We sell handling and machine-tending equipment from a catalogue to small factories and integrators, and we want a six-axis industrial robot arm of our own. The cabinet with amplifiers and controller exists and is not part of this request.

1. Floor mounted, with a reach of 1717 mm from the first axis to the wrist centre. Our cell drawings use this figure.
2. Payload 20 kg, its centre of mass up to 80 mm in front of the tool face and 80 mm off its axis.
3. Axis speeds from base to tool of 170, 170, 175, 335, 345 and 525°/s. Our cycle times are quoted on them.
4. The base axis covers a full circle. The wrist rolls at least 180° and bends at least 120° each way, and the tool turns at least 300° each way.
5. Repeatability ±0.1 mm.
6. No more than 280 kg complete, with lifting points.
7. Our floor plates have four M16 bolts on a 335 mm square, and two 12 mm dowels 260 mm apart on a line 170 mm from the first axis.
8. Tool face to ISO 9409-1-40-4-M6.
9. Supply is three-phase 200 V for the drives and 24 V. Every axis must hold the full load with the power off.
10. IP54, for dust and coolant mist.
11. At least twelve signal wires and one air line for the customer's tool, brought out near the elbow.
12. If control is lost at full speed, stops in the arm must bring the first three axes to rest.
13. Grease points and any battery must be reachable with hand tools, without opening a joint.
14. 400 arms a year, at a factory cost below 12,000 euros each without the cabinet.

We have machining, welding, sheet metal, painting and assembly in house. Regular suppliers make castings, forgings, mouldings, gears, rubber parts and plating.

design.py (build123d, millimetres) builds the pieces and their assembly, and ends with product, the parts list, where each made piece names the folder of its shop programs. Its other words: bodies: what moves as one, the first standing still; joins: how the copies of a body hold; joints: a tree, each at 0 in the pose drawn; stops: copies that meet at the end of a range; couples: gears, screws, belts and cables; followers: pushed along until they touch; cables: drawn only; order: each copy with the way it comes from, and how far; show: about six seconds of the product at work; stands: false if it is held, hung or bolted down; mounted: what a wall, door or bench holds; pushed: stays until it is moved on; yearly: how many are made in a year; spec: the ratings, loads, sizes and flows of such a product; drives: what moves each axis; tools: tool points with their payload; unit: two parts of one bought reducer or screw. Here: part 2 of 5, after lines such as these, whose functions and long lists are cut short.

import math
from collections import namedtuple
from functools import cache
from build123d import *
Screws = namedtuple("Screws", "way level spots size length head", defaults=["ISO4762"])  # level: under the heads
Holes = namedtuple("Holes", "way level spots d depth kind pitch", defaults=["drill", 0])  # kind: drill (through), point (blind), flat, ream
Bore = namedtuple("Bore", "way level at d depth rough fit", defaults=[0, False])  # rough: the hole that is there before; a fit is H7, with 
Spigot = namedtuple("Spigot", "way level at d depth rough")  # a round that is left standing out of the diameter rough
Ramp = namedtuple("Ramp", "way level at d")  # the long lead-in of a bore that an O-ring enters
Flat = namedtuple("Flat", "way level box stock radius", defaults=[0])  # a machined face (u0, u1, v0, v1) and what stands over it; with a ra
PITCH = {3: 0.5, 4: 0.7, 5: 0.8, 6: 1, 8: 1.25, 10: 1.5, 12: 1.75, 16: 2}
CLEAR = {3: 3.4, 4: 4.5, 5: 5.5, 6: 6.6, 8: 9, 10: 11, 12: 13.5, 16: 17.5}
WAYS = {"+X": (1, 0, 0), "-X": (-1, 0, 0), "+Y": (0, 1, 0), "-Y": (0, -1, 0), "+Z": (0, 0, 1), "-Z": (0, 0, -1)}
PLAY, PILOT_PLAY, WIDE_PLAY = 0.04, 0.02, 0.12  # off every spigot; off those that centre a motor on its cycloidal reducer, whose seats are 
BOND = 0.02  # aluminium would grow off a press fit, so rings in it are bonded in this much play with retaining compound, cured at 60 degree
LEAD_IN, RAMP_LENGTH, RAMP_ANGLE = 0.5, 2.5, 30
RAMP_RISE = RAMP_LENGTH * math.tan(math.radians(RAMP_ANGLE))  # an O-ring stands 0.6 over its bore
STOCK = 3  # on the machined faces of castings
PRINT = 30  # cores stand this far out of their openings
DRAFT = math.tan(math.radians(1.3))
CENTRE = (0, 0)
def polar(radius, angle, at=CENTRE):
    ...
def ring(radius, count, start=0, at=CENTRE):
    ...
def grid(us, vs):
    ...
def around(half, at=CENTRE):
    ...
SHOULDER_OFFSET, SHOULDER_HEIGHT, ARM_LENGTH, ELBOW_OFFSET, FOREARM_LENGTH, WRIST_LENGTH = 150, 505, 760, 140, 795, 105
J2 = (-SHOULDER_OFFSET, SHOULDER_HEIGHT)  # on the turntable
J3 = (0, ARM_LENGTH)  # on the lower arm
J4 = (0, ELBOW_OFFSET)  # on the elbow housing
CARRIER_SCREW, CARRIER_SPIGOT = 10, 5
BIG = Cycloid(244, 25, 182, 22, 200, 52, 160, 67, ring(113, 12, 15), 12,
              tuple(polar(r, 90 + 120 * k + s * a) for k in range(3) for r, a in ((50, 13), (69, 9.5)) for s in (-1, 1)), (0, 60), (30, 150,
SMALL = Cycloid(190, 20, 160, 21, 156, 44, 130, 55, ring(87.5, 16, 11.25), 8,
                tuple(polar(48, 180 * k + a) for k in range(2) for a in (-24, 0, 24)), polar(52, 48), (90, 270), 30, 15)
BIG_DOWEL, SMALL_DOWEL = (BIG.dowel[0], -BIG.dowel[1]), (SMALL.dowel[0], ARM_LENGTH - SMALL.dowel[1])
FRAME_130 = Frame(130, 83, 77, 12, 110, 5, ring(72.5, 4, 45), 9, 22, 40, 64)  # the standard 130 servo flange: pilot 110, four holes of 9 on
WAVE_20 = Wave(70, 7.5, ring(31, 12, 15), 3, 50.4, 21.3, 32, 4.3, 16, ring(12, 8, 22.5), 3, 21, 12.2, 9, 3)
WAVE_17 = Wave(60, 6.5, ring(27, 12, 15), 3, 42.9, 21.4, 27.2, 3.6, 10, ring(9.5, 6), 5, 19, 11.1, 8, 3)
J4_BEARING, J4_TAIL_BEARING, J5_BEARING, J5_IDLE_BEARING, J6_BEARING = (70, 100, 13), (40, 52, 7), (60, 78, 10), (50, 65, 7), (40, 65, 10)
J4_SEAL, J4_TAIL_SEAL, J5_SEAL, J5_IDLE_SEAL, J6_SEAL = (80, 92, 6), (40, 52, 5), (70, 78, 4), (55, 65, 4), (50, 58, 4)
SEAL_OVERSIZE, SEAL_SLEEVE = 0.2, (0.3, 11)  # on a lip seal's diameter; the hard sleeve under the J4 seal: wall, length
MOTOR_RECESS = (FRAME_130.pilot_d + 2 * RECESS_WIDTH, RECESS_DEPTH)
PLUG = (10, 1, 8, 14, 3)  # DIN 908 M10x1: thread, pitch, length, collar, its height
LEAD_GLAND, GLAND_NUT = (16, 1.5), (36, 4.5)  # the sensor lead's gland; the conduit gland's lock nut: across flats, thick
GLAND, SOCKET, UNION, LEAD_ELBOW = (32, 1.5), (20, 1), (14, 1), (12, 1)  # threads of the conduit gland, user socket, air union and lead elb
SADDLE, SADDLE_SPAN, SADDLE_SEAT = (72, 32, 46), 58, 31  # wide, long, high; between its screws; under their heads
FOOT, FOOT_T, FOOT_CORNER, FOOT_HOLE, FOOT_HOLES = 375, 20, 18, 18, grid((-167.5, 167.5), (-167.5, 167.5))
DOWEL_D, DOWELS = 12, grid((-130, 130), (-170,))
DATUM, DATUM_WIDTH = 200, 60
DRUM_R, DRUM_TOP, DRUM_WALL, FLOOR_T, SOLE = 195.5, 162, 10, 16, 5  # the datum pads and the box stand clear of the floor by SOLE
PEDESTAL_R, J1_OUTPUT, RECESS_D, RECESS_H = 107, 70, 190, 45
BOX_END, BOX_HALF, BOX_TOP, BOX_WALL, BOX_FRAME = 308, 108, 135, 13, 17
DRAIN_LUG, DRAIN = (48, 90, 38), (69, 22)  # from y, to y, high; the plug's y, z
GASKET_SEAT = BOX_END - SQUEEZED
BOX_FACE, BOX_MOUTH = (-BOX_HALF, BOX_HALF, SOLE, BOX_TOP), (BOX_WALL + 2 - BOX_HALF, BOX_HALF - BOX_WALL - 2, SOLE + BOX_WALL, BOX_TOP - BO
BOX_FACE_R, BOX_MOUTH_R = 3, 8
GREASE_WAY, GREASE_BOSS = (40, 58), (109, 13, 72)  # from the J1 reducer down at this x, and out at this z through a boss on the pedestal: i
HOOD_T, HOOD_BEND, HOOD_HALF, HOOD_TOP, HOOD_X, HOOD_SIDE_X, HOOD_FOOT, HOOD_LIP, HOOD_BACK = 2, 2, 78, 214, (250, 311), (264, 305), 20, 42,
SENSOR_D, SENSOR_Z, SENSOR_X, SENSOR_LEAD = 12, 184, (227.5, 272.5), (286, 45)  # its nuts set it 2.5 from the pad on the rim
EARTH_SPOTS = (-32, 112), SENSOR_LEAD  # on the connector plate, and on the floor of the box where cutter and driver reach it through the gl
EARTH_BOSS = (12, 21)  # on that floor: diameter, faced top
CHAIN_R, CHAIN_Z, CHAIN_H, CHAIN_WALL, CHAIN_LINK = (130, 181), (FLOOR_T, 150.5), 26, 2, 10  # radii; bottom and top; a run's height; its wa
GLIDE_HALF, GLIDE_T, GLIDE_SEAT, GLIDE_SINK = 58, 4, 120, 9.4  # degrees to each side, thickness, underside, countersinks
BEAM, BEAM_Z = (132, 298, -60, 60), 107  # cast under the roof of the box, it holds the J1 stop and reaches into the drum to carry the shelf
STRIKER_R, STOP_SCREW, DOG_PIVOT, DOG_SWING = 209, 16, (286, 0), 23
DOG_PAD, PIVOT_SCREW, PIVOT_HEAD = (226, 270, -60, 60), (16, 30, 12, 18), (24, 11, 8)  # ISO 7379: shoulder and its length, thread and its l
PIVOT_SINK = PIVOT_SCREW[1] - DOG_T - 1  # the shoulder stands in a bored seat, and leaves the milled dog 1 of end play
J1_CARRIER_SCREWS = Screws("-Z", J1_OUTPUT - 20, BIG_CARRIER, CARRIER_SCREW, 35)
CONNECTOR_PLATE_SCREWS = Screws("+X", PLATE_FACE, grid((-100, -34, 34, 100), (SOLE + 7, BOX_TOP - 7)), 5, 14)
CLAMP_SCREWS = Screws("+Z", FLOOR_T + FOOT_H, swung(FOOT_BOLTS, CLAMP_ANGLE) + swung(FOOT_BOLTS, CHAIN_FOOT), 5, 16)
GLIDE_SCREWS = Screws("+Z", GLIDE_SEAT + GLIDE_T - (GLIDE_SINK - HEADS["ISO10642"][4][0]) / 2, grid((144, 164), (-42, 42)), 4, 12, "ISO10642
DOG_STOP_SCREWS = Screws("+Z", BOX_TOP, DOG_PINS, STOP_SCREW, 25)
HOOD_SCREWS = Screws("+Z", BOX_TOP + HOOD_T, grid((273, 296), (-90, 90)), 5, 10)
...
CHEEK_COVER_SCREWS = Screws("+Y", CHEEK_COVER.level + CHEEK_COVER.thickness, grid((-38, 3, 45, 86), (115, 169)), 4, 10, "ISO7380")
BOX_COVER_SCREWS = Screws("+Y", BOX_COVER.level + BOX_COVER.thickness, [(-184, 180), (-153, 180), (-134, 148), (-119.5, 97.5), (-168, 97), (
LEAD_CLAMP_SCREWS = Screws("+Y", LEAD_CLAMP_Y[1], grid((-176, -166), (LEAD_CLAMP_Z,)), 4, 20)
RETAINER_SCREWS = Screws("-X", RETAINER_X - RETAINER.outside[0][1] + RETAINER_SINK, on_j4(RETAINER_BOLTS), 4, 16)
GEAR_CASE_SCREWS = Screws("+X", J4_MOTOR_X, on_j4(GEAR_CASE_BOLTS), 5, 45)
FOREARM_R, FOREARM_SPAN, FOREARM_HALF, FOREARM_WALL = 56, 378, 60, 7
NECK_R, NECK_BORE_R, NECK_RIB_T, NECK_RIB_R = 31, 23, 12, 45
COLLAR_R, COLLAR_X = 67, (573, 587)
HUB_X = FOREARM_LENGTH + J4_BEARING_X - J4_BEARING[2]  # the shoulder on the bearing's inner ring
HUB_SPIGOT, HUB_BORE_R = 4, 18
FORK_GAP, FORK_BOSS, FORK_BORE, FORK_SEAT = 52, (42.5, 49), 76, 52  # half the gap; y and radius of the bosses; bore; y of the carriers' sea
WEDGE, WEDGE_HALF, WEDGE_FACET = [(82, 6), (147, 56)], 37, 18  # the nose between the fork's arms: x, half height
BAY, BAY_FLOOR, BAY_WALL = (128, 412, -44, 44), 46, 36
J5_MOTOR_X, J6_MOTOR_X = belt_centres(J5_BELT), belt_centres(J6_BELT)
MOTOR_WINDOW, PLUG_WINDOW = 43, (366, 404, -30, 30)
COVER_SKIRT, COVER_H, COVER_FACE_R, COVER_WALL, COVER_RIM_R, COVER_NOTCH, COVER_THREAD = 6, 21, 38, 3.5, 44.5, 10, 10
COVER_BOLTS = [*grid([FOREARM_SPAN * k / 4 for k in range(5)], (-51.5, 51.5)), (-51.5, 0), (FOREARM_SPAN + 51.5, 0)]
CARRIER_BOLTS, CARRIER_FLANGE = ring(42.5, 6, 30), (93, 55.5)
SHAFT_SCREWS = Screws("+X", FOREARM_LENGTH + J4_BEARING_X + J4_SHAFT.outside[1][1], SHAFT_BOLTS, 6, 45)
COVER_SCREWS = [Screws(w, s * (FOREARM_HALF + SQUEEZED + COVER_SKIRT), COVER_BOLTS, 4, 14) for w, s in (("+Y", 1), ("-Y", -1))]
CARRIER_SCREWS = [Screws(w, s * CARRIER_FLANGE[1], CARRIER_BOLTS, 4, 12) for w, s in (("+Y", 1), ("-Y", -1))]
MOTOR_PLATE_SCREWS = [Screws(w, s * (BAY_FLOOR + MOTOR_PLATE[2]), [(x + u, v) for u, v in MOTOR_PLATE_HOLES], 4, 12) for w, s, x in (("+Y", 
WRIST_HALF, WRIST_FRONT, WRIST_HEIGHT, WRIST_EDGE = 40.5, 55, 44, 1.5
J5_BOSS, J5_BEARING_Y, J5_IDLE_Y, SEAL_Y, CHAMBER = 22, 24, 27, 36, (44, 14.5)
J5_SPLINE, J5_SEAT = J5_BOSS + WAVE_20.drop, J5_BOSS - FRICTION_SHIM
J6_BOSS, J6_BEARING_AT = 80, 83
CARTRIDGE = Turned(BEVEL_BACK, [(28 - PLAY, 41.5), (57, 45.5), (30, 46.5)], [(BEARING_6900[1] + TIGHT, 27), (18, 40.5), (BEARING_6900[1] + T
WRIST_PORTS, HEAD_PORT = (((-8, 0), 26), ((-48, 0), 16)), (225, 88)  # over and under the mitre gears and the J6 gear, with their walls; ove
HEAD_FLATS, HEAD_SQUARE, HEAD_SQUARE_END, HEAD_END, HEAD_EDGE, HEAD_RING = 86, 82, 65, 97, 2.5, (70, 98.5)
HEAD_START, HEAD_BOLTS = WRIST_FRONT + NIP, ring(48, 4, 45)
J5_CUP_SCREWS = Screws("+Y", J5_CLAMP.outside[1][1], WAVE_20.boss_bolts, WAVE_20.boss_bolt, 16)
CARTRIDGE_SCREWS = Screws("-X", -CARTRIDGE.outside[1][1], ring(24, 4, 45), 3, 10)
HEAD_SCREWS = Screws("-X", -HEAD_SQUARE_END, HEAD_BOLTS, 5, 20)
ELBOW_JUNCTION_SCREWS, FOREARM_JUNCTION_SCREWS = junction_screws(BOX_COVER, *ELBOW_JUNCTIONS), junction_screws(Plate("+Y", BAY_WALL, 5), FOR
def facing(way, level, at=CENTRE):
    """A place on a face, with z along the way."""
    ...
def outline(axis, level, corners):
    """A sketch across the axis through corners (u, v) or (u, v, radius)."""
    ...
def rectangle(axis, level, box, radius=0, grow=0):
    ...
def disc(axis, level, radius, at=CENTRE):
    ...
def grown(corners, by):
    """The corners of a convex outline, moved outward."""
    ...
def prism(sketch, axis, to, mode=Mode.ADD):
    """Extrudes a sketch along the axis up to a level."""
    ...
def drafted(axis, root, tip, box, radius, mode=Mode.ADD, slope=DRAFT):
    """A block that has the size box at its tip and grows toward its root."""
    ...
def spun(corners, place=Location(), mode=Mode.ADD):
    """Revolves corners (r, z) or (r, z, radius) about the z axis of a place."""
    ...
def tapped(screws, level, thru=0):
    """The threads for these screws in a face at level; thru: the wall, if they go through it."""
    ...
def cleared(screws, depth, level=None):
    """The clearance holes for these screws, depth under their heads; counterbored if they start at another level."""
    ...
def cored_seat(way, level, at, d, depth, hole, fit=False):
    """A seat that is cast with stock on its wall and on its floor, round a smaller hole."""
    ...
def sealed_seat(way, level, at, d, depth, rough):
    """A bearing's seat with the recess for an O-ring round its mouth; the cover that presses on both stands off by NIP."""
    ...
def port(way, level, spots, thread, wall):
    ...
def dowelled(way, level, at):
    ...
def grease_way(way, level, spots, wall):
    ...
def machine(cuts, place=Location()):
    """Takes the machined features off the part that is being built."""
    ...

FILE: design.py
def contour(start, steps, sign, ramp=False):
    """Corners (r, z) along stepped diameters, their sharp edges broken; sign: 1 outside, -1 in a bore."""
    corners, z = [], start
    for k, (d, to) in enumerate(steps):
        before, after = (steps[j][0] if 0 <= j < len(steps) else d - 2 * sign for j in (k - 1, k + 1))
        for end, other, way in ((z, before, 1), (to, after, -1)):
            edge = math.floor(10 * min(LEAD_IN, sign * (d - other) / 4, 0.3 * (to - z)) + 1e-6) / 10 * (d > 0)
            corners += [(d / 2 - sign * edge, end), (d / 2, end + way * edge)][::way] if edge > 0 else [(d / 2, end)]
        z = to
    return [*corners[:-2], (d / 2, z - RAMP_LENGTH), (d / 2 + RAMP_RISE, z)] if ramp else corners


def turn(piece):
    """Revolves a turned piece about z in the part that is being built."""
    inside = contour(piece.start, piece.inside or [(0, piece.outside[-1][1])], -1, piece.ramp)
    spun(contour(piece.start, piece.outside, 1) + inside[::-1])
    if piece.groove:
        root, z, width = piece.groove
        spun([(root / 2, z), (root, z), (root, z + width), (root / 2, z + width)], mode=Mode.SUBTRACT)


# ================================================================ castings: skin (with stock), less rooms (the cores), less machining
# The small fillets where lugs, pads and ribs meet a wall are left sharp
@cache
def base_skin():
    half, top = FOOT / 2, DRUM_TOP + STOCK
    with BuildPart() as skin:
        loft([rectangle("Z", z, around(half), FOOT_CORNER - by, -by) for z in (-STOCK, SOLE, FOOT_T) for by in [DRAFT * abs(z - SOLE)]], ruled=True)
        spun([(0, -STOCK), *[(DRUM_R - DRAFT * abs(z - SOLE), z) for z in (-STOCK, SOLE, top)], (0, top)])
        pad = [(-DATUM_WIDTH / 2, DATUM + STOCK), (DATUM_WIDTH / 2, DATUM + STOCK), (DATUM_WIDTH + 25, half - 8), (-DATUM_WIDTH - 25, half - 8)]
        for corners in (pad, [(-v, u) for u, v in pad]):  # datum pads on the arm's side and in front
            loft([outline("Z", SOLE, grown(corners, 0.4)), outline("Z", FOOT_T - 1, corners)], ruled=True)
        drafted("Z", SOLE, DRAIN_LUG[2], (1 - DATUM - STOCK, -160, *DRAIN_LUG[:2]), 6)
        drafted("Z", SOLE, BOX_TOP - 3, (140, BOX_END - 5, 5 - BOX_HALF, BOX_HALF - 5), 4)
        drafted("Z", SOLE, BOX_TOP + 2, (BOX_END - BOX_FRAME, GASKET_SEAT + 2, 1.5 - BOX_HALF, BOX_HALF - 1.5), 2)
        drafted("Z", BOX_TOP - 8, BOX_TOP + 2, (HOOD_SIDE_X[0] - 2, BOX_END - 6, -HOOD_HALF - HOOD_FOOT - 2, HOOD_HALF + HOOD_FOOT + 2), 3)
        drafted("Z", BOX_TOP - 8, BOX_TOP + 2, DOG_PAD, 8)
    return skin.part


@cache
def base_rooms():
    wall, pedestal = DRUM_R - DRUM_WALL, J1_OUTPUT + CARRIER_SPIGOT + STOCK
    with BuildPart() as drum:  # the harness loops here
        spun([(0, J1_OUTPUT + STOCK), (BIG.out_d / 2 - STOCK, J1_OUTPUT + STOCK), (BIG.out_d / 2 - STOCK, pedestal), (PEDESTAL_R - 12, pedestal, 4), (PEDESTAL_R, RECESS_H, 10),
              (PEDESTAL_R, FLOOR_T, 8), (wall, FLOOR_T, 4), (wall - 3, DRUM_TOP + PRINT), (0, DRUM_TOP + PRINT)])
        prism(rectangle("X", 150, BOX_MOUTH, BOX_MOUTH_R), "X", BOX_END + PRINT)
        prism(rectangle("Z", BEAM_Z, BEAM, 8), "Z", GLIDE_SEAT + STOCK, Mode.SUBTRACT)
        prism(rectangle("Z", FLOOR_T - 1, (RECESS_D / 2 - 5, GREASE_BOSS[0], -GREASE_BOSS[1], GREASE_BOSS[1]), 3), "Z", GREASE_BOSS[2], Mode.SUBTRACT)
        prism(disc("Z", FLOOR_T, EARTH_BOSS[0] / 2, EARTH_SPOTS[1]), "Z", EARTH_BOSS[1] + 2, Mode.SUBTRACT)
    with BuildPart() as recess:
        spun([(0, -PRINT), (RECESS_D / 2, -PRINT), (RECESS_D / 2, RECESS_H, 10), (0, RECESS_H)])
    return drum.part, recess.part


BASE_CUTS = [
    Flat("-Z", 0, around(DRUM_R + 3), STOCK),
    Holes("-Z", 0, FOOT_HOLES, FOOT_HOLE, FOOT_T), Holes("-Z", 0, DOWELS, DOWEL_D, FOOT_T, "ream"),
    *cleared(J1_CARRIER_SCREWS, J1_OUTPUT + STOCK - J1_CARRIER_SCREWS.level, RECESS_H),
    port("-Z", SOLE, EARTH_SPOTS[1:], (5, PITCH[5]), EARTH_BOSS[1] + 2 - SOLE), dowelled("+Z", J1_OUTPUT, BIG_DOWEL), Holes("+Z", J1_OUTPUT, [(GREASE_WAY[0], 0)], 8, J1_OUTPUT - GREASE_WAY[1] + 5, "point"),
    Flat("+Z", DRUM_TOP, around(DRUM_R), STOCK), Flat("+Z", BOX_TOP, (DOG_PAD[0] - 4, BOX_END + 10, -BOX_HALF - 5, BOX_HALF + 5), 2),
    Bore("+Z", J1_OUTPUT + CARRIER_SPIGOT + STOCK, CENTRE, 2 * PEDESTAL_R, STOCK, BIG.out_d - 2 * STOCK),
    Bore("+Z", J1_OUTPUT + CARRIER_SPIGOT, CENTRE, BIG.out_d, CARRIER_SPIGOT, 0, True), tapped(HOOD_SCREWS, BOX_TOP), port("+Z", BOX_TOP, [SENSOR_LEAD], LEAD_GLAND, BOX_TOP - BEAM_Z),
    Holes("+Z", BOX_TOP, EARTH_SPOTS[1:], EARTH_BOSS[0] + 2, BOX_TOP - EARTH_BOSS[1], "flat"), tapped(DOG_STOP_SCREWS, BOX_TOP, BOX_TOP - BEAM_Z),
    Bore("+Z", BOX_TOP, DOG_PIVOT, PIVOT_SCREW[0], PIVOT_SINK, 0, True), port("+Z", BOX_TOP - PIVOT_SINK, [DOG_PIVOT], (PIVOT_SCREW[2], PITCH[PIVOT_SCREW[2]]), BOX_TOP - PIVOT_SINK - BEAM_Z),
    Flat("+Z", GLIDE_SEAT, (BEAM[0] - 5, CHAIN_R[1] - 7, BEAM[2] - 5, BEAM[3] + 5), STOCK, 9), Bore("+Z", DRUM_TOP, CENTRE, 2 * (DRUM_R - DRUM_WALL), DRUM_TOP - GLIDE_SEAT, 2 * (DRUM_R - DRUM_WALL - STOCK)),
    tapped(GLIDE_SCREWS, GLIDE_SEAT, GLIDE_SEAT - BEAM_Z),
    Flat("+X", GASKET_SEAT, (-BOX_HALF - 5, BOX_HALF + 5, -5, BOX_TOP + 5), 8), Flat("-X", -DATUM, (-DATUM_WIDTH, DRAIN_LUG[1] + 5, -5, DRAIN_LUG[2] + 5), 6),
    Flat("+Y", DATUM, (-DATUM_WIDTH, DATUM_WIDTH, -5, FOOT_T + 5), 6)]
BASE_JIG_HOLES = [tapped(CONNECTOR_PLATE_SCREWS, GASKET_SEAT), port("-X", -DATUM, [DRAIN], PLUG, 32), tapped(CLAMP_SCREWS, FLOOR_T),
                  Holes("+X", GREASE_BOSS[0], [(0, GREASE_WAY[1])], 6, GREASE_BOSS[0] - GREASE_WAY[0], "point"), Holes("+X", GREASE_BOSS[0], [(0, GREASE_WAY[1])], PLUG[0], 15, "tap", PLUG[1])]


@cache
def make_base():
    with BuildPart() as base:
        add(base_skin())
        add(base_rooms(), mode=Mode.SUBTRACT)
        machine(BASE_CUTS + BASE_JIG_HOLES)
    return base.part


def tangent(start, side):
    """Where a line from start touches the shoulder ring."""
    du, dv = start[0] - J2[0], start[1] - J2[1]
    return polar(UPRIGHT_R, math.degrees(math.atan2(dv, du) + side * math.acos(UPRIGHT_R / math.hypot(du, dv))), J2)


def tub(wall, bottom, top):
    """The turntable's round wall, which leans forward under the shelf and is flat on the motor's side."""
    with BuildPart() as body:
        loft([disc("Z", z, TUB_R - wall, (x, 0)) for z, x in ((bottom, 0), (TUB_KNEE, 0), (top, -TUB_LEAN))], ruled=True)
        prism(outline("X", -250, [(TUB_SIDE + wall, 400), (TUB_SIDE + wall, TUB_STEP - wall, 10), (-250, TUB_STEP - wall), (-250, 400)]), "X", 250, Mode.SUBTRACT)
        prism(outline("X", -250, [(UPRIGHT_Y[1] - 2 - wall, 400), (UPRIGHT_Y[1] - 2 - wall, TUB_LOW - wall, 8), (250, TUB_LOW - wall), (250, 400)]), "X", 250, Mode.SUBTRACT)
        prism(outline("Y", -250, [*[(x - wall / 2, z - wall) for x, z in TUB_SLOPE], (250, 400), (TUB_SLOPE[0][0] - 30, 400)]), "Y", 250, Mode.SUBTRACT)
    return body.part


def shoulder_upright(edge):
    front, back = tangent(UPRIGHT_FRONT, -1), tangent(UPRIGHT_BACK[0], 1)
    with BuildPart() as upright:
        with BuildSketch(Plane.XZ.offset(-UPRIGHT_Y[0])):
            with BuildLine():
                Polyline(back, *UPRIGHT_BACK, UPRIGHT_FRONT, front)
                ThreePointArc(front, polar(UPRIGHT_R, 120, J2), back)
            make_face()
        extrude(amount=UPRIGHT_Y[1] - UPRIGHT_Y[0], dir=(0, 1, 0))
        fillet([e for e in upright.edges().group_by(Axis.Y)[0] if e.bounding_box().max.Z > UPRIGHT_BACK[0][1] + 1], edge)
    return upright.part


@cache
def turntable_skin():
    rim = DECK + DECK_T
    with BuildPart() as upright:
        add(shoulder_upright(WEB_EDGE))
        prism(rectangle("Y", 0, (2 * J2[0], J2[0] + 20, 0, J2[1])), "Y", UPRIGHT_Y[0] + UPRIGHT_EDGE + 2, Mode.INTERSECT)
        add(shoulder_upright(UPRIGHT_EDGE))
    with BuildPart() as skin:
        spun([(0, DECK - STOCK), (RIM_R, DECK - STOCK), (RIM_R - 0.4, rim, 3), (TUB_R + 1, rim, 14), (TUB_R + 0.4, TUB_STEP - 0.5, 13), (0, TUB_STEP - 0.5)])
        add(tub(0, TUB_STEP - 14, TUB_TOP))
        add(upright.part)
        loft([outline("Z", SHELF_ROOT_Z, SHELF_ROOT), outline("Z", SHELF_Z[0], SHELF), outline("Z", SHELF_Z[1] - SHELF_EDGE, SHELF), outline("Z", SHELF_Z[1], grown(SHELF, -SHELF_EDGE))], ruled=True)
        for way, face, at, radius, root in CLIP_BOSSES:
            prism(disc(way[1], root, radius, at), way[1], face)
        for at in EYES:
            loft([disc("Z", TUB_LOW - 30, EYE_BOSS_R - 12, at), disc("Z", TUB_LOW + 15, EYE_BOSS_R, at), disc("Z", EYE_SEAT + STOCK, EYE_BOSS_R, at)], ruled=True)
        prism(rectangle("X", FRONT_PAD[0], (-FRONT_PAD[1], FRONT_PAD[1], *FRONT_PAD[2:]), 6), "X", -TUB_R + 8)
        drafted("Z", rim - 1, RIM_PAD[2], (RIM_PAD[0] + 1, -TUB_R + 8, -RIM_PAD[1], RIM_PAD[1]), 16)  # passes the J1 end zone sensor
        for *box, top in MARK_LUGS:  # the zero marks of J2
            prism(rectangle("Z", J2[1] + 110, box, 4), "Z", top)
        prism(disc("Z", J2[1] + 95, GREASE_OUTLET[1], GREASE_OUTLET[0]), "Z", GREASE_OUTLET[2] + 2)
        for at in RIM_PLUGS:
            spun([(0, 0.5), (RIM_SCALLOP[0], 0.5, 3), (*RIM_SCALLOP, 12), (0, RIM_SCALLOP[1])], facing("+Z", rim, at), Mode.SUBTRACT)
            prism(disc("Z", rim - 1, 8.5, at), "Z", RIM_PLUG_SEAT)
        far, start, end, y = RING_PAD
        prism(outline("Y", y, [polar(UPRIGHT_R - 6, start, J2), *[(*polar(far, a, J2), r) for a, r in ((start, 4), ((start + end) / 2, 60), (end, 4))], polar(UPRIGHT_R - 6, end, J2)]), "Y", UPRIGHT_Y[1] - 1)
        for lug in (FRONT_STOP, BACK_STOP):
            prism(outline("Y", STOP_Y[0], [(*c, 4) for c in lug]), "Y", STOP_Y[1])
        prism(disc("Y", TUB_R - 20, GLAND_PAD[1], TURNTABLE_GLAND), "Y", GLAND_PAD[0] + STOCK)
        prism(outline("Y", TUB_SIDE + 2, SIDE_PLATE_EDGE), "Y", SIDE_PLATE.level - 2)
    return skin.part


@cache
def turntable_rooms():
    with BuildPart() as leg:  # the upright is hollow under the ring
        prism(outline("Y", UPRIGHT_Y[0] + TUB_WALL, LEG_HOLLOW), "Y", GUSSET_Y - 1)
        spun([(0, 0), (ADAPTER_D / 2 + TUB_WALL, 0), (ADAPTER_D / 2 + TUB_WALL, 44), (UPRIGHT_R - 6, 44), (UPRIGHT_R - 6, GUSSET_Y), (0, GUSSET_Y)], facing("+Y", 0, J2), Mode.SUBTRACT)
    with BuildPart() as well:
        add(tub(TUB_WALL, DECK + DECK_T, TUB_TOP - TUB_WALL))
        front, back, near, far = SHELF[1][0] + 1, TUB_R - 21, TUB_SIDE + TUB_WALL + 0.5, UPRIGHT_Y[0] - 0.5
        prism(outline("Z", TUB_STEP + 15, [(front, near, 40), (back, near, 95), (back, far, 20), (front, far, 40)]), "Z", EYE_SEAT + PRINT)
        prism(outline("Y", -60, MOTOR_WELL), "Y", GUSSET_Y)
        for radius, top in MOTOR_LIFT:
            prism(disc("Z", TUB_TOP, radius), "Z", top)
        add(leg.part)
        spun([(HUB_BORE / 2 + 1, DECK), (HUB_R + 6, DECK), (HUB_R, HUB_TOP, 5), (HUB_BORE / 2 + 1, HUB_TOP)], mode=Mode.SUBTRACT)
        notch = [(HUB_DRAIN[0] / 2, DECK + DECK_T, HUB_DRAIN[2]), (HUB_DRAIN[1] / 2, HUB_TOP + 1)]
        prism(outline("Y", -HUB_R - 10, notch + [(-x, *rest) for x, *rest in notch[::-1]]), "Y", 10 - HUB_BORE / 2)
        for at in EYES:
            loft([disc("Z", TUB_LOW - 31, EYE_BOSS_R - 11, at), disc("Z", TUB_LOW + 15, EYE_BOSS_R + 1, at), disc("Z", EYE_SEAT + STOCK + 1, EYE_BOSS_R + 1, at)], ruled=True, mode=Mode.SUBTRACT)
        prism(disc("Z", DECK - PRINT, HUB_BORE / 2 - STOCK - 0.5), "Z", HUB_TOP + 5)
        prism(rectangle("Z", DECK - PRINT, HARNESS_HOLE, 10 - STOCK, -STOCK), "Z", HUB_TOP + 5)
        prism(rectangle("Y", TUB_SIDE - PRINT, SIDE_WINDOW, 10), "Y", TUB_SIDE + TUB_WALL + 5)
    with BuildPart() as bore:
        recess, pilot, skirt, web = ADAPTER_D / 2 - STOCK, BIG.pilot_d / 2 - STOCK, BIG.flange_d / 2 + 1 - STOCK, WEB_HOLE / 2
        floor, back, seat = WEB_Y[0] - STOCK, WEB_Y[1] + STOCK, J2_SEAT + STOCK
        start, end = UPRIGHT_Y[0] - PRINT, UPRIGHT_Y[1] + PRINT
        spun([(0, start), (recess, start), (recess, floor), (web, floor), (web, back), (pilot, back), (pilot, seat), (skirt, seat), (skirt, end), (0, end)], facing("+Y", 0, J2))
    return well.part, bore.part


TURNTABLE_CUTS = [
    Bore("-Z", DECK - STOCK, CENTRE, 2 * RIM_SEAT_R, STOCK, HUB_BORE - 2 * STOCK - 1), Bore("-Z", DECK, CENTRE, HUB_BORE, DECK_T + 1, HUB_BORE - 2 * STOCK - 1, True),
    Ramp("-Z", DECK, CENTRE, HUB_BORE), Ramp("+Y", J2_SEAT, J2, BIG.pilot_d), Ramp("-Y", WEB_Y[0], J2, ADAPTER_SPIGOT[0]),
    Flat("-Z", DECK + DECK_T + 1, HARNESS_HOLE, DECK_T + 1, 10), tapped(J1_CASE_SCREWS, DECK), tapped(RIM_SCREWS, DECK, DECK_T + 1),
    tapped(STRIKER_SCREWS, DECK, RIM_PAD[2] - DECK), Holes("-Z", DECK, CHAIN_SCREWS.spots, CLEAR[5], DECK_T + 1), dowelled("-Z", DECK, J1_PLATE_DOWEL),
    *[Bore("+Z", EYE_SEAT + STOCK, at, 2 * EYE_BOSS_R + 4, STOCK) for at in EYES], Holes("+Z", EYE_SEAT, EYES, EYE[0], 24, "tap", PITCH[EYE[0]]),
    port("-Z", DECK, RIM_PLUGS, PLUG, RIM_PLUG_SEAT - DECK), Holes("+Z", MARK_LUGS[0][4], MARK_HOLES, 5, 8, "tap", PITCH[5]),
    Holes("+Z", GREASE_OUTLET[2] + 3, GREASE_OUTLET[:1], 22, 3, "flat"), Holes("+Z", GREASE_OUTLET[2], GREASE_OUTLET[:1], PLUG[0], 10, "tap", PLUG[1]),
    Holes("+Z", GREASE_OUTLET[2], GREASE_OUTLET[:1], 6, 58, "point"),
    *cored_seat("+Y", UPRIGHT_Y[1], J2, BIG.flange_d + 2, UPRIGHT_Y[1] - J2_SEAT, BIG.pilot_d - 2 * STOCK), *cored_seat("+Y", J2_SEAT, J2, BIG.pilot_d, BIG.back + 2, WEB_HOLE, True),
    Bore("+Y", WEB_Y[1], J2, ADAPTER_SPIGOT[0], WEB_Y[1] - WEB_Y[0] + STOCK + 1, WEB_HOLE, True), tapped(J2_CASE_SCREWS, J2_SEAT),
    Holes("+Y", GLAND_PAD[0] + STOCK, [TURNTABLE_GLAND], 2 * GLAND_PAD[1] + 1, STOCK, "flat"), port("+Y", GLAND_PAD[0], [TURNTABLE_GLAND], GLAND, 22),
    *cored_seat("-Y", UPRIGHT_Y[0], J2, ADAPTER_D, WEB_Y[0] - UPRIGHT_Y[0], WEB_HOLE), tapped(ADAPTER_SCREWS, WEB_Y[0]),
    Flat("-Y", SIDE_PLATE.level, (-100, 126, 226, 346.5), 6, 9), tapped(SIDE_PLATE_SCREWS, SIDE_PLATE.level, TUB_WALL + 2)]
TURNTABLE_JIG_HOLES = [Holes("+X", WELL_DRAIN[0], WELL_DRAIN[1:2], *WELL_DRAIN[2:], "point"), *[Holes(way, face, [at], *CLIP_THREAD, "tap", PITCH[CLIP_THREAD[0]]) for way, face, at, *_ in CLIP_BOSSES]]


@cache
def make_turntable():
    with BuildPart() as turntable:
        add(turntable_skin())
        for room in turntable_rooms():
            add(room, mode=Mode.SUBTRACT)
        machine(TURNTABLE_CUTS + TURNTABLE_JIG_HOLES)
    return turntable.part


def arm_section(row, wall=0, floor=None, top=ARM_TOP + STOCK):
    z, front, back, inner, r_front, r_back = row
    inner = floor or inner
    lean = [wall + ARM_DRAFT * (ARM_TOP - y) for y in (inner, top)]
    return outline("Z", z, [(front + lean[1], top), (front + lean[0], inner, max(r_front - wall, 6)), (back - lean[0], inner, max(r_back - wall, 6)), (back - lean[1], top)])

@cache
def lower_arm_skin():
    top = ARM_TOP + STOCK
    with BuildPart() as skin:
        loft([arm_section(row) for row in ARM_ROWS], ruled=True)
        drafted("Y", ARM_FLOOR - 4, SHOULDER_LUG[4], (SHOULDER_LUG[0] - 1.5, SHOULDER_LUG[1] + 1.5, *SHOULDER_LUG[2:4]), 5)
        for at, (r, end, _, rim), skirt, recess, out, face in ((CENTRE, SHOULDER_DISC, SHOULDER_SKIRT, SHOULDER_RECESS, BIG.out_d, J2_OUTPUT),
                                                               (J3, ELBOW_DISC, ELBOW_SKIRT, ELBOW_RECESS, SMALL.out_d, J3_OUTPUT)):
            spun([(0, end), *skirt, (r, rim + 1), (0, rim + 1)], facing("+Y", 0, at))
            hub, pilot = face - CARRIER_SPIGOT - STOCK, out / 2 - STOCK
            spun([(0, end - 1), *recess, (pilot + 14, face + 4, 3), (pilot + 12, hub), (pilot, hub), (pilot - 0.5, face - STOCK), (0, face - STOCK)],
                 facing("+Y", 0, at), Mode.SUBTRACT)
        drafted("Y", top, BACK_LUG[4], BACK_LUG[:4], 10)
        drafted("Y", top, BACK_PAD[3], (10, BACK_PAD[0] - 3, *BACK_PAD[1:3]), 4)
        drafted("Y", ARM_DECK, CORNER_PAD[4], CORNER_PAD[:4], 3, slope=ARM_DRAFT)
        for *box, floor in ARM_POCKETS:
            drafted("Y", 90, floor, box, 13 if box[3] - box[2] > 40 else 7, Mode.SUBTRACT, 2 * DRAFT)
        for box in WEB_POCKETS:
            drafted("Y", 130, WEB_POCKET_FLOOR, box, 4, Mode.SUBTRACT, 2 * DRAFT)
        drafted("Y", ELBOW_DISC[2] - 20, ELBOW_LUG[4], ELBOW_LUG[:4], 3)
    return skin.part


@cache
def lower_arm_rooms():
    top, under = ARM_TOP + PRINT, ARM_DECK - ARM_WALL
    deck = list(zip((SHOULDER_DISC[2], ARM_DECK, ARM_DECK, ELBOW_DISC[2]), DECK_Z))
    with BuildPart() as box:
        loft([arm_section(row, ARM_WALL, BOX_FLOOR if row[0] < 150 else ARM_FLOOR, top) for row in ARM_ROWS if DECK_Z[0] < row[0] < 620], ruled=True)
        prism(outline("X", -160, [(120, DECK_Z[0]), *[(y - ARM_WALL - (y < ARM_DECK), z) for y, z in deck], (120, DECK_Z[3])]), "X", 160, Mode.INTERSECT)
        for at in SCALLOPS:
            prism(disc("Y", 130, SCALLOP_D / 2 + 7, at), "Y", ARM_DECK, Mode.SUBTRACT)
        for pocket in WEB_POCKETS:
            prism(rectangle("Y", 130, pocket, 4 + ARM_WALL, ARM_WALL), "Y", WEB_POCKET_FLOOR + ARM_WALL, Mode.SUBTRACT)
        for at in SADDLE_SCREWS.spots:
            prism(disc("Y", under - 8, 7, at), "Y", ARM_DECK, Mode.SUBTRACT)
        for at in CORE_HOLES:
            prism(disc("Y", under - 1, CORE_HOLE_D / 2, at), "Y", top)
    with BuildPart() as channel:  # open toward +y; the conduits lie in it
        loft([arm_section(row, ARM_WALL, SHOULDER_DISC[2] + 1 if row[0] < 150 else ARM_FLOOR if row[0] < 620 else ELBOW_DISC[2], top) for row in ARM_ROWS], ruled=True)
        for at, (r, _, floor, rim), start in ((CENTRE, SHOULDER_DISC, -160), (J3, ELBOW_DISC, ARM_SLOPE_END + 2)):
            with BuildPart(mode=Mode.PRIVATE) as dish:
                spun([(0, floor), (r - ARM_WALL - 1, floor, 4), (r - ARM_WALL, rim + 2), (0, rim + 2)], facing("+Y", 0, at))
                split(bisect_by=Plane.XY.offset(start))
            add(dish.part)
        prism(outline("X", -160, [(120, DECK_Z[0]), *deck, (120, DECK_Z[3])]), "X", 160, Mode.SUBTRACT)
        for z in SADDLES_Z:
            prism(rectangle("Y", 130, (ARM_MIDDLE - SADDLE[0] / 2, ARM_MIDDLE + SADDLE[0] / 2, z - SADDLE[1] / 2, z + SADDLE[1] / 2), 4), "Y", SADDLE_PAD + 2, Mode.SUBTRACT)
        prism(disc("Y", 130, ARM_EARTH[1], ARM_EARTH[0]), "Y", ARM_EARTH[2] + 2, Mode.SUBTRACT)
        for u, v in ARM_COVER_SCREWS.spots:
            prism(rectangle("Y", ARM_TOP - 30, (u - 20, u + 7, v - 7, v + 7) if u < 0 else (u - 7, u + 25, v - 7, v + 7), 4), "Y", ARM_TOP + STOCK + 1, Mode.SUBTRACT)
        rise = (ARM_TOP - SHOULDER_DISC[3]) / ARM_WAIST[0], (ARM_TOP - ELBOW_DISC[3]) / (ARM_SLOPE_END - ARM_WAIST[1])
        prism(outline("X", -160, [(SHOULDER_DISC[3], -160), (SHOULDER_DISC[3], 0), (top, ARM_WAIST[0] + PRINT / rise[0]), (top, -160)]), "X", 160)
        prism(outline("X", -160, [(ELBOW_DISC[3], 890), (ELBOW_DISC[3], ARM_SLOPE_END), (top, ARM_WAIST[1] - PRINT / rise[1]), (top, 890)]), "X", 160)
    return channel.part, box.part


LOWER_ARM_CUTS = [
    Flat("+Y", ARM_TOP, (-125, 70, ARM_WAIST[0] - 8, ARM_WAIST[1] + 8), STOCK + 1), tapped(ARM_COVER_SCREWS, ARM_TOP),
    *[Flat("+Y", SADDLE_PAD, (ARM_MIDDLE - SADDLE[0] / 2 - 3, ARM_MIDDLE + SADDLE[0] / 2 + 3, z - SADDLE[1] / 2 - 3, z + SADDLE[1] / 2 + 3), 2, 8) for z in SADDLES_Z], tapped(SADDLE_SCREWS, SADDLE_PAD),
    Holes("+Y", ARM_EARTH[2] + 2, ARM_EARTH[:1], 2 * ARM_EARTH[1] + 4, 2, "flat"), tapped(ARM_EARTH_SCREWS, ARM_EARTH[2], ARM_WALL + 4),
    *cleared(J2_CARRIER_SCREWS, 12 + STOCK, SHOULDER_DISC[2] + 2), *cleared(J3_CARRIER_SCREWS, 12 + STOCK, ELBOW_DISC[2] + 2),
    *[c for at, floor, face in ((CENTRE, SHOULDER_DISC[2], J2_OUTPUT), (J3, ELBOW_DISC[2], J3_OUTPUT))
      for c in (Holes("+Y", floor + 2, [at], 18, 4, "flat"), port("+Y", floor - 2, [at], PLUG, floor - face + STOCK))],
    *[c for at, out, face in ((CENTRE, BIG.out_d, J2_OUTPUT), (J3, SMALL.out_d, J3_OUTPUT))
      for c in (Bore("-Y", face - CARRIER_SPIGOT - STOCK, at, out + 26, STOCK, out - 8), Bore("-Y", face - CARRIER_SPIGOT, at, out, CARRIER_SPIGOT, 0, True))],
    Bore("-Y", SHOULDER_DISC[1], CENTRE, SKIRT_BORE, SKIRT_DEPTH, SKIRT_CAST),
    *[Bore("-Y", 138, at, SCALLOP_D, SCALLOP_FLOOR - 138) for at in SCALLOPS], Holes("-Y", SCALLOP_FLOOR, SCALLOPS, 8, 12, "tap", PITCH[8]),
    dowelled("-Y", J2_OUTPUT, BIG_DOWEL), dowelled("-Y", J3_OUTPUT, SMALL_DOWEL),
    *[c for screws, x in zip(PAD_SCREWS, SHOULDER_LUG) for c in (Flat(screws.way, x, (SHOULDER_LUG[4] - 8, STOP_PAD_AT[0] + STOP_PAD[0] / 2 + 1, 136, SHOULDER_LUG[3] + 8), 4, 8), tapped(screws, x))],
    port("-X", ELBOW_LUG[0] - 1, [REAR_BUFFER_AT], (REAR_BUFFER.stud, PITCH[REAR_BUFFER.stud]), ELBOW_LUG[1] - ELBOW_LUG[0] + 2)]


@cache
def make_lower_arm():
    with BuildPart() as arm:
        add(lower_arm_skin())
        add(lower_arm_rooms(), mode=Mode.SUBTRACT)
        machine(LOWER_ARM_CUTS)
    return arm.part


@cache
def elbow_housing_skin():
    front, rear, low, high = BARREL_X[0] - STOCK, BARREL_X[1] + STOCK, ELBOW_Y[0] - STOCK, ELBOW_Y[1]
    with BuildPart() as skin:
        loft([rectangle("Y", y, (REAR_X + DRAFT * abs(y), rear - 1, CHEEK_BOTTOM + DRAFT * abs(y), z)) for y, z in CHEEK_ROWS], ruled=True)
        prism(outline("Y", DRUM_LUG_Y[1], CHEEK_RELIEF), "Y", high, Mode.SUBTRACT)
        loft([outline("Y", y, grown(STRIKER, DRAFT * (REAR_BUFFER_AT[0] - y))) for y in STRIKER_Y], ruled=True)
        spun([(0, low), (ELBOW_R + DRAFT * low, low), (ELBOW_R, 0), (ELBOW_R - DRAFT * high, high), (0, high)], facing("+Y", 0))
        spun([(0, front), (NOSE_R, front), (BARREL_R, NOSE_X), (BARREL_R, rear), (0, rear)], facing("+X", 0, J4))
        loft([rectangle("Y", y, (REAR_X - 4 + DRAFT * abs(y), rear - 0.5, ELBOW_OFFSET + 10, z)) for y, z in CROWN_ROWS], ruled=True)
        drafted("Y", 0, LEDGE[1], (LEDGE[0], rear - 3, ELBOW_OFFSET, LEDGE[2]), 3)
        loft([outline("Y", y, grown(DRUM_LUG, -DRAFT * y)) for y in DRUM_LUG_Y], ruled=True)
        loft([outline("Y", y, grown(GUSSET, -by)) for y, by in ((-GUSSET_HALF, 12), (-GUSSET_HALF + 10, 0.6), (0, 0), (GUSSET_HALF - 10, 0.6), (GUSSET_HALF, 12))], ruled=True)
        loft([outline("Y", y, grown(SIDE_BOX, DRAFT * (SIDE_BOX_Y - y))) for y in (30, SIDE_BOX_Y + STOCK)], ruled=True)
        drafted("Y", SOCKET_BOSS[2], SIDE_BOX_Y + STOCK, *SOCKET_BOSS[:2])
        thick, half, top = TOP_RIB
        for x in TOP_RIBS:  # pads for the user's equipment
            prism(rectangle("Z", ELBOW_OFFSET + 55, (x - thick / 2, x + thick / 2, -half, half)), "Z", top - 1.5)
            for y in (-half, half):
                prism(disc("Z", ELBOW_OFFSET + 45, TOP_BOSS_R, (x, y)), "Z", top + 2)
        prism(disc("Z", ELBOW_OFFSET + 66, 10, (REAR_PLUG[0], 0)), "Z", REAR_PLUG[1] + 1)
    return skin.part


@cache
def elbow_housing_rooms():
    front, rear, seat = BARREL_X[0] - PRINT, BARREL_X[1] + PRINT, J4_BEARING[1] / 2 - STOCK
    with BuildPart() as drum:
        motor, back, face, pilot, skirt = J3_MOTOR_Y - STOCK, J3_SEAT - SMALL.back - 2 + STOCK, J3_SEAT + STOCK, SMALL.pilot_d / 2 - STOCK, SMALL.flange_d / 2 - 2
        hole = FRAME_130.pilot_d / 2 - STOCK
        spun([(0, ELBOW_Y[0] - PRINT), (ELBOW_ROOM_R, ELBOW_Y[0] - PRINT), (ELBOW_ROOM_R, J3_MOTOR_Y + 1, 2), (89, J3_MOTOR_Y + 1), (89, motor), (hole, motor), (hole, back), (pilot, back),
              (pilot, face), (skirt, face), (skirt, ELBOW_Y[1] + PRINT), (0, ELBOW_Y[1] + PRINT)], facing("+Y", 0))
        for at in DRUM_COVER_SCREWS.spots:
            prism(disc("Y", ELBOW_Y[0] - STOCK - 1, 6, at), "Y", ELBOW_Y[0] + 18, Mode.SUBTRACT)
    with BuildPart() as barrel:
        pilot = GEAR_CASE.outside[1][0] / 2 - STOCK
        nose = [(0, front), (seat, front), (seat, J4_BEARING_X - STOCK), (J4_SEAL[1] / 2 - STOCK, J4_BEARING_X - STOCK), (J4_SEAL[1] / 2 - STOCK, NOSE_WALL_X)]
        spun([*nose, (54, NOSE_WALL_X), (BARREL_ROOM_R, NOSE_WALL_X + 2, 5), (BARREL_ROOM_R, BULKHEAD_X[0], 5),
              (pilot, BULKHEAD_X[0]), (pilot, BULKHEAD_X[1] + STOCK), (BARREL_ROOM_R, BULKHEAD_X[1] + STOCK, 5), (BARREL_ROOM_R, BARREL_X[1] - 22, 5), (REAR_MOUTH_R, BARREL_X[1] - 15),
              (REAR_MOUTH_R, rear), (0, rear)], facing("+X", 0, J4))
        prism(disc("Y", J3_MOTOR_Y + 2, ELBOW_R - 4), "Y", ELBOW_Y[1], Mode.SUBTRACT)  # the reducer's seat stays whole
        prism(disc("X", BULKHEAD_X[1] + STOCK + 1, 58, J4), "X", BARREL_X[1] - 30)
        for x in TOP_RIBS[:1]:
            for y in (-TOP_RIB[1], TOP_RIB[1]):
                prism(disc("Z", ELBOW_OFFSET + 53, TOP_BOSS_R - 1, (x, y)), "Z", TOP_RIB[2], Mode.SUBTRACT)
        prism(outline("Y", 36, grown(SIDE_BOX, -SIDE_BOX_WALL)), "Y", SIDE_BOX_Y + PRINT)
        spun([(0, BARREL_X[0] - 5), (66, BARREL_X[0] - 5), (66, NOSE_X - 4), (54, NOSE_WALL_X), (0, NOSE_WALL_X)], facing("+X", 0, J4), Mode.SUBTRACT)
        spun([*nose, (0, NOSE_WALL_X)], facing("+X", 0, J4))
        prism(rectangle("Y", SOCKET_BOSS[2] + 8, SOCKET_BOSS[0], SOCKET_BOSS[1] - SIDE_BOX_WALL, -SIDE_BOX_WALL), "Y", SIDE_BOX_Y + PRINT)
        prism(rectangle("Y", BUFFER_BOSS[1], BUFFER_BOSS[0], 4), "Y", BUFFER_BOSS[2], Mode.SUBTRACT)
        prism(outline("Z", BUFFER_RIB_Z[0], BUFFER_RIB), "Z", BUFFER_RIB_Z[1], Mode.SUBTRACT)
        prism(rectangle("Y", 50, LEAD_BOSS, 4), "Y", LEAD_CLAMP_Y[0], Mode.SUBTRACT)
        for at in BOX_COVER_SCREWS.spots:
            prism(disc("Y", SIDE_BOX_Y - 20, 6.5, at), "Y", SIDE_BOX_Y + STOCK + 1, Mode.SUBTRACT)
        prism(rectangle("Y", 50, CHEEK_WINDOW, 8), "Y", CHEEK_Y + PRINT)
        prism(outline("Y", -34, [(-130, 98, 6), (-76, 98, 4), (-70, 82, 4), (-30, 82, 4), (-30, 62, 4), (-108, 62, 12)]), "Y", 9)  # the motor leads pass down into the drum
    return drum.part, barrel.part


ELBOW_HOUSING_CUTS = [
    Flat("-Y", ELBOW_Y[0], around(ELBOW_R + 2), STOCK + 1), tapped(DRUM_COVER_SCREWS, ELBOW_Y[0]), Bore("-Y", J3_MOTOR_Y - STOCK, CENTRE, 180, STOCK, FRAME_130.pilot_d - 2 * STOCK),
    Bore("+Y", ELBOW_Y[1], CENTRE, SMALL.flange_d + 2, ELBOW_Y[1] - J3_SEAT, SMALL.pilot_d - 2 * STOCK), Bore("+Y", J3_SEAT, CENTRE, SMALL.pilot_d, SMALL.back + 2, FRAME_130.pilot_d - 2 * STOCK, True),
    Bore("+Y", J3_SEAT - SMALL.back - 2, CENTRE, FRAME_130.pilot_d, 17, FRAME_130.pilot_d - 2 * STOCK, True), Ramp("+Y", J3_SEAT, CENTRE, SMALL.pilot_d),
    tapped(J3_CASE_SCREWS, J3_SEAT), tapped(J3_MOTOR_SCREWS, J3_MOTOR_Y, J3_SEAT - SMALL.back - 2 - J3_MOTOR_Y + STOCK),
    Bore("-Y", J3_MOTOR_Y, CENTRE, *MOTOR_RECESS, FRAME_130.pilot_d - 2 * STOCK), port("-Y", J3_MOTOR_Y, [J3_INLET], PLUG, J3_SEAT - SMALL.back - 2 - J3_MOTOR_Y + STOCK),
    Flat("+Y", SIDE_BOX_Y, (-224, -100, 62, 194), STOCK), tapped(BOX_COVER_SCREWS, SIDE_BOX_Y),
    Flat("+Y", CHEEK_Y, (REAR_X - 8, BARREL_X[1] + 12, CHEEK_COVER_BOX[2] - 1, 184), STOCK, 9), tapped(CHEEK_COVER_SCREWS, CHEEK_Y),
    Bore("-X", BARREL_X[0] - STOCK - 1, J4, 140, STOCK + 1, J4_BEARING[1] - 2 * STOCK), *sealed_seat("-X", BARREL_X[0], J4, J4_BEARING[1], J4_BEARING_X - BARREL_X[0], J4_SEAL[1] - 2 * STOCK),
    Bore("-X", J4_BEARING_X, J4, J4_SEAL[1], J4_REAR_SEAL_X - J4_BEARING_X, J4_SEAL[1] - 2 * STOCK, True), tapped(RETAINER_SCREWS, BARREL_X[0]),
    Flat("+X", BARREL_X[1], (-85, 85, CHEEK_BOTTOM - 5, 220), STOCK), tapped(REAR_COVER_SCREWS, BARREL_X[1]),
    Bore("+X", BULKHEAD_X[1] + STOCK + 1, J4, 112, STOCK + 1, 78), Bore("+X", BULKHEAD_X[1], J4, 84, 14, 78, True), tapped(GEAR_CASE_SCREWS, BULKHEAD_X[1], 13.5),
    *[Flat("+Z", TOP_RIB[2], (x - 9, x + 9, -TOP_RIB[1] - 10, TOP_RIB[1] + 10), 2) for x in TOP_RIBS], Holes("+Z", TOP_RIB[2], grid(TOP_RIBS, (-TOP_RIB[1], TOP_RIB[1])), 6, 10, "tap", PITCH[6]),
    *[c for (x, z), wall in ((NOSE_PLUG, 28), (REAR_PLUG, 14)) for c in (Bore("+Z", z + 4, (x, 0), 21, 4), port("+Z", z, [(x, 0)], PLUG, wall))]]
ELBOW_JIG_HOLES = [port("-Z", SIDE_BOX[-1][1] - 1, [FRONT_BUFFER_AT], (FRONT_BUFFER.stud, PITCH[FRONT_BUFFER.stud]), 15), Holes("-Y", -GUSSET_HALF, [GUSSET_HOLE], 6, 8, "tap", PITCH[6]),
                   tapped(LEAD_CLAMP_SCREWS, LEAD_CLAMP_Y[0])]


@cache
def make_elbow_housing():
    with BuildPart() as housing:
        add(elbow_housing_skin())
        for room in elbow_housing_rooms():
            add(room, mode=Mode.SUBTRACT)
        machine(ELBOW_HOUSING_CUTS + ELBOW_JIG_HOLES)
    return housing.part


def stadium(axis, level, radius):
    return rectangle(axis, level, (-radius, FOREARM_SPAN + radius, -radius, radius), radius)


@cache
def forearm_skin():
    side, end = FOREARM_HALF + STOCK, HUB_X + HUB_SPIGOT + STOCK
    with BuildPart() as skin:
        loft([stadium("Y", y, FOREARM_R + DRAFT * (FOREARM_HALF - abs(y))) for y in (-side, 0, side)], ruled=True)
        hub = J4_SEAL[0] / 2 + STOCK
        spun([(0, FOREARM_SPAN + 30), (NECK_R, FOREARM_SPAN + 30), (NECK_R, COLLAR_X[0] - 1.5, 6), (COLLAR_R, COLLAR_X[0], 7), (COLLAR_R, COLLAR_X[1] + 2), (hub, COLLAR_X[1] + STOCK + 1), (hub, end), (0, end)], facing("+X", 0))
        rib = [(FOREARM_SPAN + 28, -NECK_RIB_R), (COLLAR_X[0] - 12, -NECK_RIB_R), (COLLAR_X[0] + 2, -NECK_RIB_R - 9)]
        rib += [(x, -r) for x, r in rib[::-1]]
        loft([outline("Y", y, [(x, r - math.copysign(by, r)) for x, r in rib]) for y, by in ((-NECK_RIB_T / 2, 2), (0, 0), (NECK_RIB_T / 2, 2))], ruled=True)
        with BuildPart(mode=Mode.PRIVATE) as fins:
            prism(outline("Z", -NECK_RIB_T, rib), "Z", NECK_RIB_T)
            taper = [(-60, 1.5 - NECK_RIB_T / 2), (0, -NECK_RIB_T / 2 - 1), (60, 1.5 - NECK_RIB_T / 2)]
            prism(outline("X", FOREARM_SPAN, taper + [(y, -z) for y, z in taper[::-1]]), "X", end, Mode.INTERSECT)
        add(fins.part)
    return skin.part


@cache
def forearm_rooms():
    (tip, low), (root, high) = WEDGE
    slope, inner = (high - low) / (root - tip), FOREARM_R - FOREARM_WALL
    with BuildPart() as fork:
        def gap(y, back):
            x, far = tip - back, FOREARM_R + PRINT
            return outline("Y", y, [(-far, -far), (x + (far - low) / slope, -far), (x, -low), (x, low), (x + (far - low) / slope, far), (-far, far)])
        loft([gap(-FORK_GAP, WEDGE_FACET), gap(-WEDGE_HALF, 0), gap(WEDGE_HALF, 0), gap(FORK_GAP, WEDGE_FACET)], ruled=True)
        for s in (-1, 1):
            loft([disc("Y", s * FORK_BOSS[0], FORK_BOSS[1]), disc("Y", s * (FORK_GAP + 1), FORK_BOSS[1] + 3)], ruled=True, mode=Mode.SUBTRACT)
        prism(disc("Y", -FOREARM_HALF - PRINT, FORK_BORE / 2 - STOCK), "Y", FOREARM_HALF + PRINT)
    with BuildPart() as bay:
        prism(outline("Y", -BAY_WALL, [(tip + 12, -4, 3), (root + 2, -inner, 5), (FOREARM_SPAN + inner, -inner, inner - 1), (FOREARM_SPAN + inner, inner, inner - 1), (root + 2, inner, 5), (tip + 12, 4, 3)]), "Y", BAY_WALL)
        for s in (-1, 1):
            prism(rectangle("Y", s * (BAY_FLOOR + 2), BAY, 9), "Y", s * (FOREARM_HALF + PRINT))
        for x in (J5_MOTOR_X, J6_MOTOR_X):
            prism(rectangle("Y", -BAY_FLOOR - 4, around(MOTOR_WINDOW, (x, 0)), 12), "Y", BAY_FLOOR + 4)
        prism(rectangle("Y", -BAY_FLOOR - 4, PLUG_WINDOW, 8), "Y", 0)
        spun([(0, FOREARM_SPAN), (NECK_BORE_R, FOREARM_SPAN), (NECK_BORE_R, COLLAR_X[0] - 10), (HUB_BORE_R, COLLAR_X[0]), (HUB_BORE_R, HUB_X + PRINT + 10), (0, HUB_X + PRINT + 10)], facing("+X", 0))
    return fork.part, bay.part


FOREARM_CUTS = [
    *[c for k, (way, s, x) in enumerate((("+Y", 1, J5_MOTOR_X), ("-Y", -1, J6_MOTOR_X))) for c in (
        Flat(way, s * FOREARM_HALF, (-FOREARM_R - 5, FOREARM_SPAN + FOREARM_R + 5, -FOREARM_R - 5, FOREARM_R + 5), STOCK), tapped(COVER_SCREWS[k], s * FOREARM_HALF)._replace(depth=COVER_THREAD),
        Bore(way, s * FOREARM_HALF, CENTRE, CARRIER_FLANGE[0] + 1, FOREARM_HALF - FORK_SEAT, FORK_BORE - 2 * STOCK),
        Bore(way, s * FORK_SEAT, CENTRE, FORK_BORE, FORK_SEAT - FORK_BOSS[0] + 1, FORK_BORE - 2 * STOCK, True), tapped(CARRIER_SCREWS[k], s * FORK_SEAT, FORK_SEAT - FORK_BOSS[0]),
        Flat(way, s * BAY_FLOOR, (x - 63, x + 63, BAY[2] + 1, BAY[3] - 1), 2, 9), tapped(MOTOR_PLATE_SCREWS[k], s * BAY_FLOOR, BAY_FLOOR - BAY_WALL))],
    *cleared(FOREARM_JUNCTION_SCREWS, 5, BAY_FLOOR + 2),
    Flat("+X", HUB_X + HUB_SPIGOT, around(J4_SEAL[0] / 2 + 6), STOCK), Spigot("+X", HUB_X + HUB_SPIGOT, CENTRE, J4_BEARING[0] - PLAY / 2, HUB_SPIGOT, J4_SEAL[0] + 10),
    Spigot("+X", HUB_X, CENTRE, J4_SEAL[0] - 2 * SEAL_SLEEVE[0], HUB_X - COLLAR_X[1], 2 * COLLAR_R + 4), tapped(SHAFT_SCREWS, HUB_X + HUB_SPIGOT),
    dowelled("+X", HUB_X + HUB_SPIGOT, SHAFT_DOWEL)]


@cache
def make_forearm():
    with BuildPart() as forearm:
        add(forearm_skin())
        for room in forearm_rooms():
            add(room, mode=Mode.SUBTRACT)
        machine(FOREARM_CUTS)
    return forearm.part


@cache
def side_cover_skin():
    with BuildPart() as skin:
        loft([stadium("Z", z, r) for z, r in ((-2, FOREARM_R + 0.1), (COVER_SKIRT + 1, FOREARM_R - 0.2), (COVER_H - 1.5, COVER_FACE_R + 3), (COVER_H, COVER_FACE_R - 1))], ruled=True)
    return skin.part


@cache
def side_cover_rooms():
    with BuildPart() as hollow:
        loft([stadium("Z", z, r) for z, r in ((-PRINT / 2, COVER_RIM_R + 1), (COVER_SKIRT + 2, COVER_RIM_R), (COVER_H - COVER_WALL, COVER_FACE_R - 2))], ruled=True)
    return (hollow.part,)


SIDE_COVER_CUTS = [Flat("-Z", 0, (-FOREARM_R - 4, FOREARM_SPAN + FOREARM_R + 4, -FOREARM_R - 4, FOREARM_R + 4), 2),
                   Holes("+Z", COVER_H, COVER_BOLTS, COVER_NOTCH, COVER_H - COVER_SKIRT, "flat"), Holes("-Z", 0, COVER_BOLTS, CLEAR[4], COVER_SKIRT + 1)]


@cache
def make_side_cover():
    with BuildPart() as cover:
        add(side_cover_skin())
        add(side_cover_rooms(), mode=Mode.SUBTRACT)
        machine(SIDE_COVER_CUTS)
    return cover.part


# ================================================================ milled pieces
WRIST_OUTLINE = [(-WRIST_FRONT, -WRIST_HEIGHT), (WRIST_HEIGHT, -WRIST_HEIGHT, WRIST_HEIGHT), (WRIST_HEIGHT, WRIST_HEIGHT, WRIST_HEIGHT), (-WRIST_FRONT, WRIST_HEIGHT)]
WRIST_BODY_CUTS = [
    Bore("+Y", WRIST_HALF, CENTRE, J5_BEARING[1] + BOND, WRIST_HALF - J5_BEARING_Y, 0, True), Bore("+Y", J5_BEARING_Y, CENTRE, 72, J5_BEARING_Y - J5_SEAT),
    Holes("+Y", J5_SEAT, [CENTRE], WAVE_20.boss_bore, J5_SEAT - CHAMBER[1] + 0.5, "ream"), tapped(J5_CUP_SCREWS, J5_SEAT, J5_SEAT - CHAMBER[1]),
    Bore("-Y", -WRIST_HALF, CENTRE, J5_IDLE_BEARING[1] + BOND, WRIST_HALF - J5_IDLE_Y, 0, True), Bore("-Y", -J5_IDLE_Y, CENTRE, 60, 1), Bore("-Y", 1 - J5_IDLE_Y, CENTRE, CHAMBER[0], J5_IDLE_Y - 1 + CHAMBER[1]),
    Bore("-X", -WRIST_FRONT, CENTRE, WAVE_17.od, WRIST_FRONT - CARTRIDGE.outside[0][1], 0, True), Bore("-X", -CARTRIDGE.outside[0][1], CENTRE, 28, 25.5, 0, True),
    tapped(CARTRIDGE_SCREWS, -CARTRIDGE.outside[0][1]), tapped(HEAD_SCREWS, -WRIST_FRONT)]
WRIST_BODY_JIG_HOLES = [h for way in ("+Z", "-Z") for at, wall in WRIST_PORTS for h in grease_way(way, sum(WAYS[way]) * WRIST_HEIGHT, [at], wall)]


def make_wrist_body():
    with BuildPart() as body:
        prism(outline("Y", -WRIST_HALF, WRIST_OUTLINE), "Y", WRIST_HALF)
        chamfer(body.faces().filter_by(Axis.Y).edges(), WRIST_EDGE)
        machine(WRIST_BODY_CUTS + WRIST_BODY_JIG_HOLES)
    return body.part


HEAD_OCTAGON = [(*polar(HEAD_FLATS / 2 / math.cos(math.pi / 8), 22.5 + 45 * k), 3) for k in range(8)]
HEAD_FOOT = [(u, v, 7) for u, v in ring(HEAD_SQUARE / math.sqrt(2), 4, 45)]
WRIST_HEAD_CUTS = [
    *sealed_seat("-Z", HEAD_START, CENTRE, J6_BEARING[1], J6_BEARING_AT + J6_BEARING[2] - HEAD_START, 0)[::-1], Holes("-Z", HEAD_START, HEAD_BOLTS, CLEAR[5], HEAD_SQUARE_END - HEAD_START),
    Spigot("+Z", HEAD_RING[1], CENTRE, HEAD_RING[0], HEAD_RING[1] - HEAD_END, 100),
    Bore("+Z", HEAD_RING[1], CENTRE, J6_SEAL[1], J6_SEAL[2], 0, True), Bore("+Z", HEAD_RING[1] - J6_SEAL[2], CENTRE, 55, 3)]
HEAD_JIG_HOLES = grease_way("+X", HEAD_FLATS / 2, [(0, HEAD_PORT[1])], (HEAD_FLATS - J6_BEARING[1]) / 2 + 1)  # swung onto a slanted flat


def make_wrist_head():
    with BuildPart() as head:
        prism(outline("Z", HEAD_START, HEAD_FOOT), "Z", HEAD_SQUARE_END)
        prism(outline("Z", HEAD_SQUARE_END, HEAD_OCTAGON), "Z", HEAD_END)
        chamfer(head.edges().group_by(Axis.Z)[-1], HEAD_EDGE)
        prism(disc("Z", HEAD_END, HEAD_RING[0] / 2), "Z", HEAD_RING[1])
        machine(WRIST_HEAD_CUTS)
        machine(HEAD_JIG_HOLES, Rot(0, 0, HEAD_PORT[0]))
    return head.part

# ================================================================ turned pieces
def turned(piece, cuts=()):
    with BuildPart() as part:
        turn(piece)
        machine(cuts)
    return part.part


def through(piece, spots, size, level=None):
    """Clearance holes from the far end of a turned piece, or from a shoulder at level."""
    level = piece.outside[-1][1] if level is None else level
    return Holes("+Z", level, spots, CLEAR[size], level - piece.start)


J1_PLATE_CUTS = [Holes("-Z", DECK - J1_MOTOR_Z + 16, BIG.bolts, CLEAR[BIG.bolt], DECK - J1_SEAT), port("-Z", 0, FRAME_130.bolts, (8, PITCH[8]), 12), port("-Z", 0, [J1_INLET], PLUG, 12),
                 dowelled("-Z", J1_PLATE.outside[0][1], J1_PLATE_DOWEL)]
J2_ADAPTER_CUTS = [*cleared(Screws("-Z", ADAPTER_SINK, ADAPTER_BOLTS, 8, 0), ADAPTER_T - ADAPTER_SINK, 0), Holes("-Z", 0, FRAME_130.bolts, 8, 12, "tap", PITCH[8]),
                   Holes("-Z", 0, [J2_INLET], PLUG[0], 10, "tap", PLUG[1]), Holes("-Z", 0, [J2_FEED], 3, ADAPTER_T - 1)]
RETAINER_CUTS = cleared(Screws("+Z", 12 - RETAINER_SINK, RETAINER_BOLTS, 4, 0), 12 - RETAINER_SINK, 12)
RETAINER_JIG_HOLES = [h._replace(d=2.5) if h.kind == "drill" else h for h in grease_way("+Y", RETAINER.outside[0][0] / 2, [RETAINER_VENT], 24)]  # the old grease leaves here
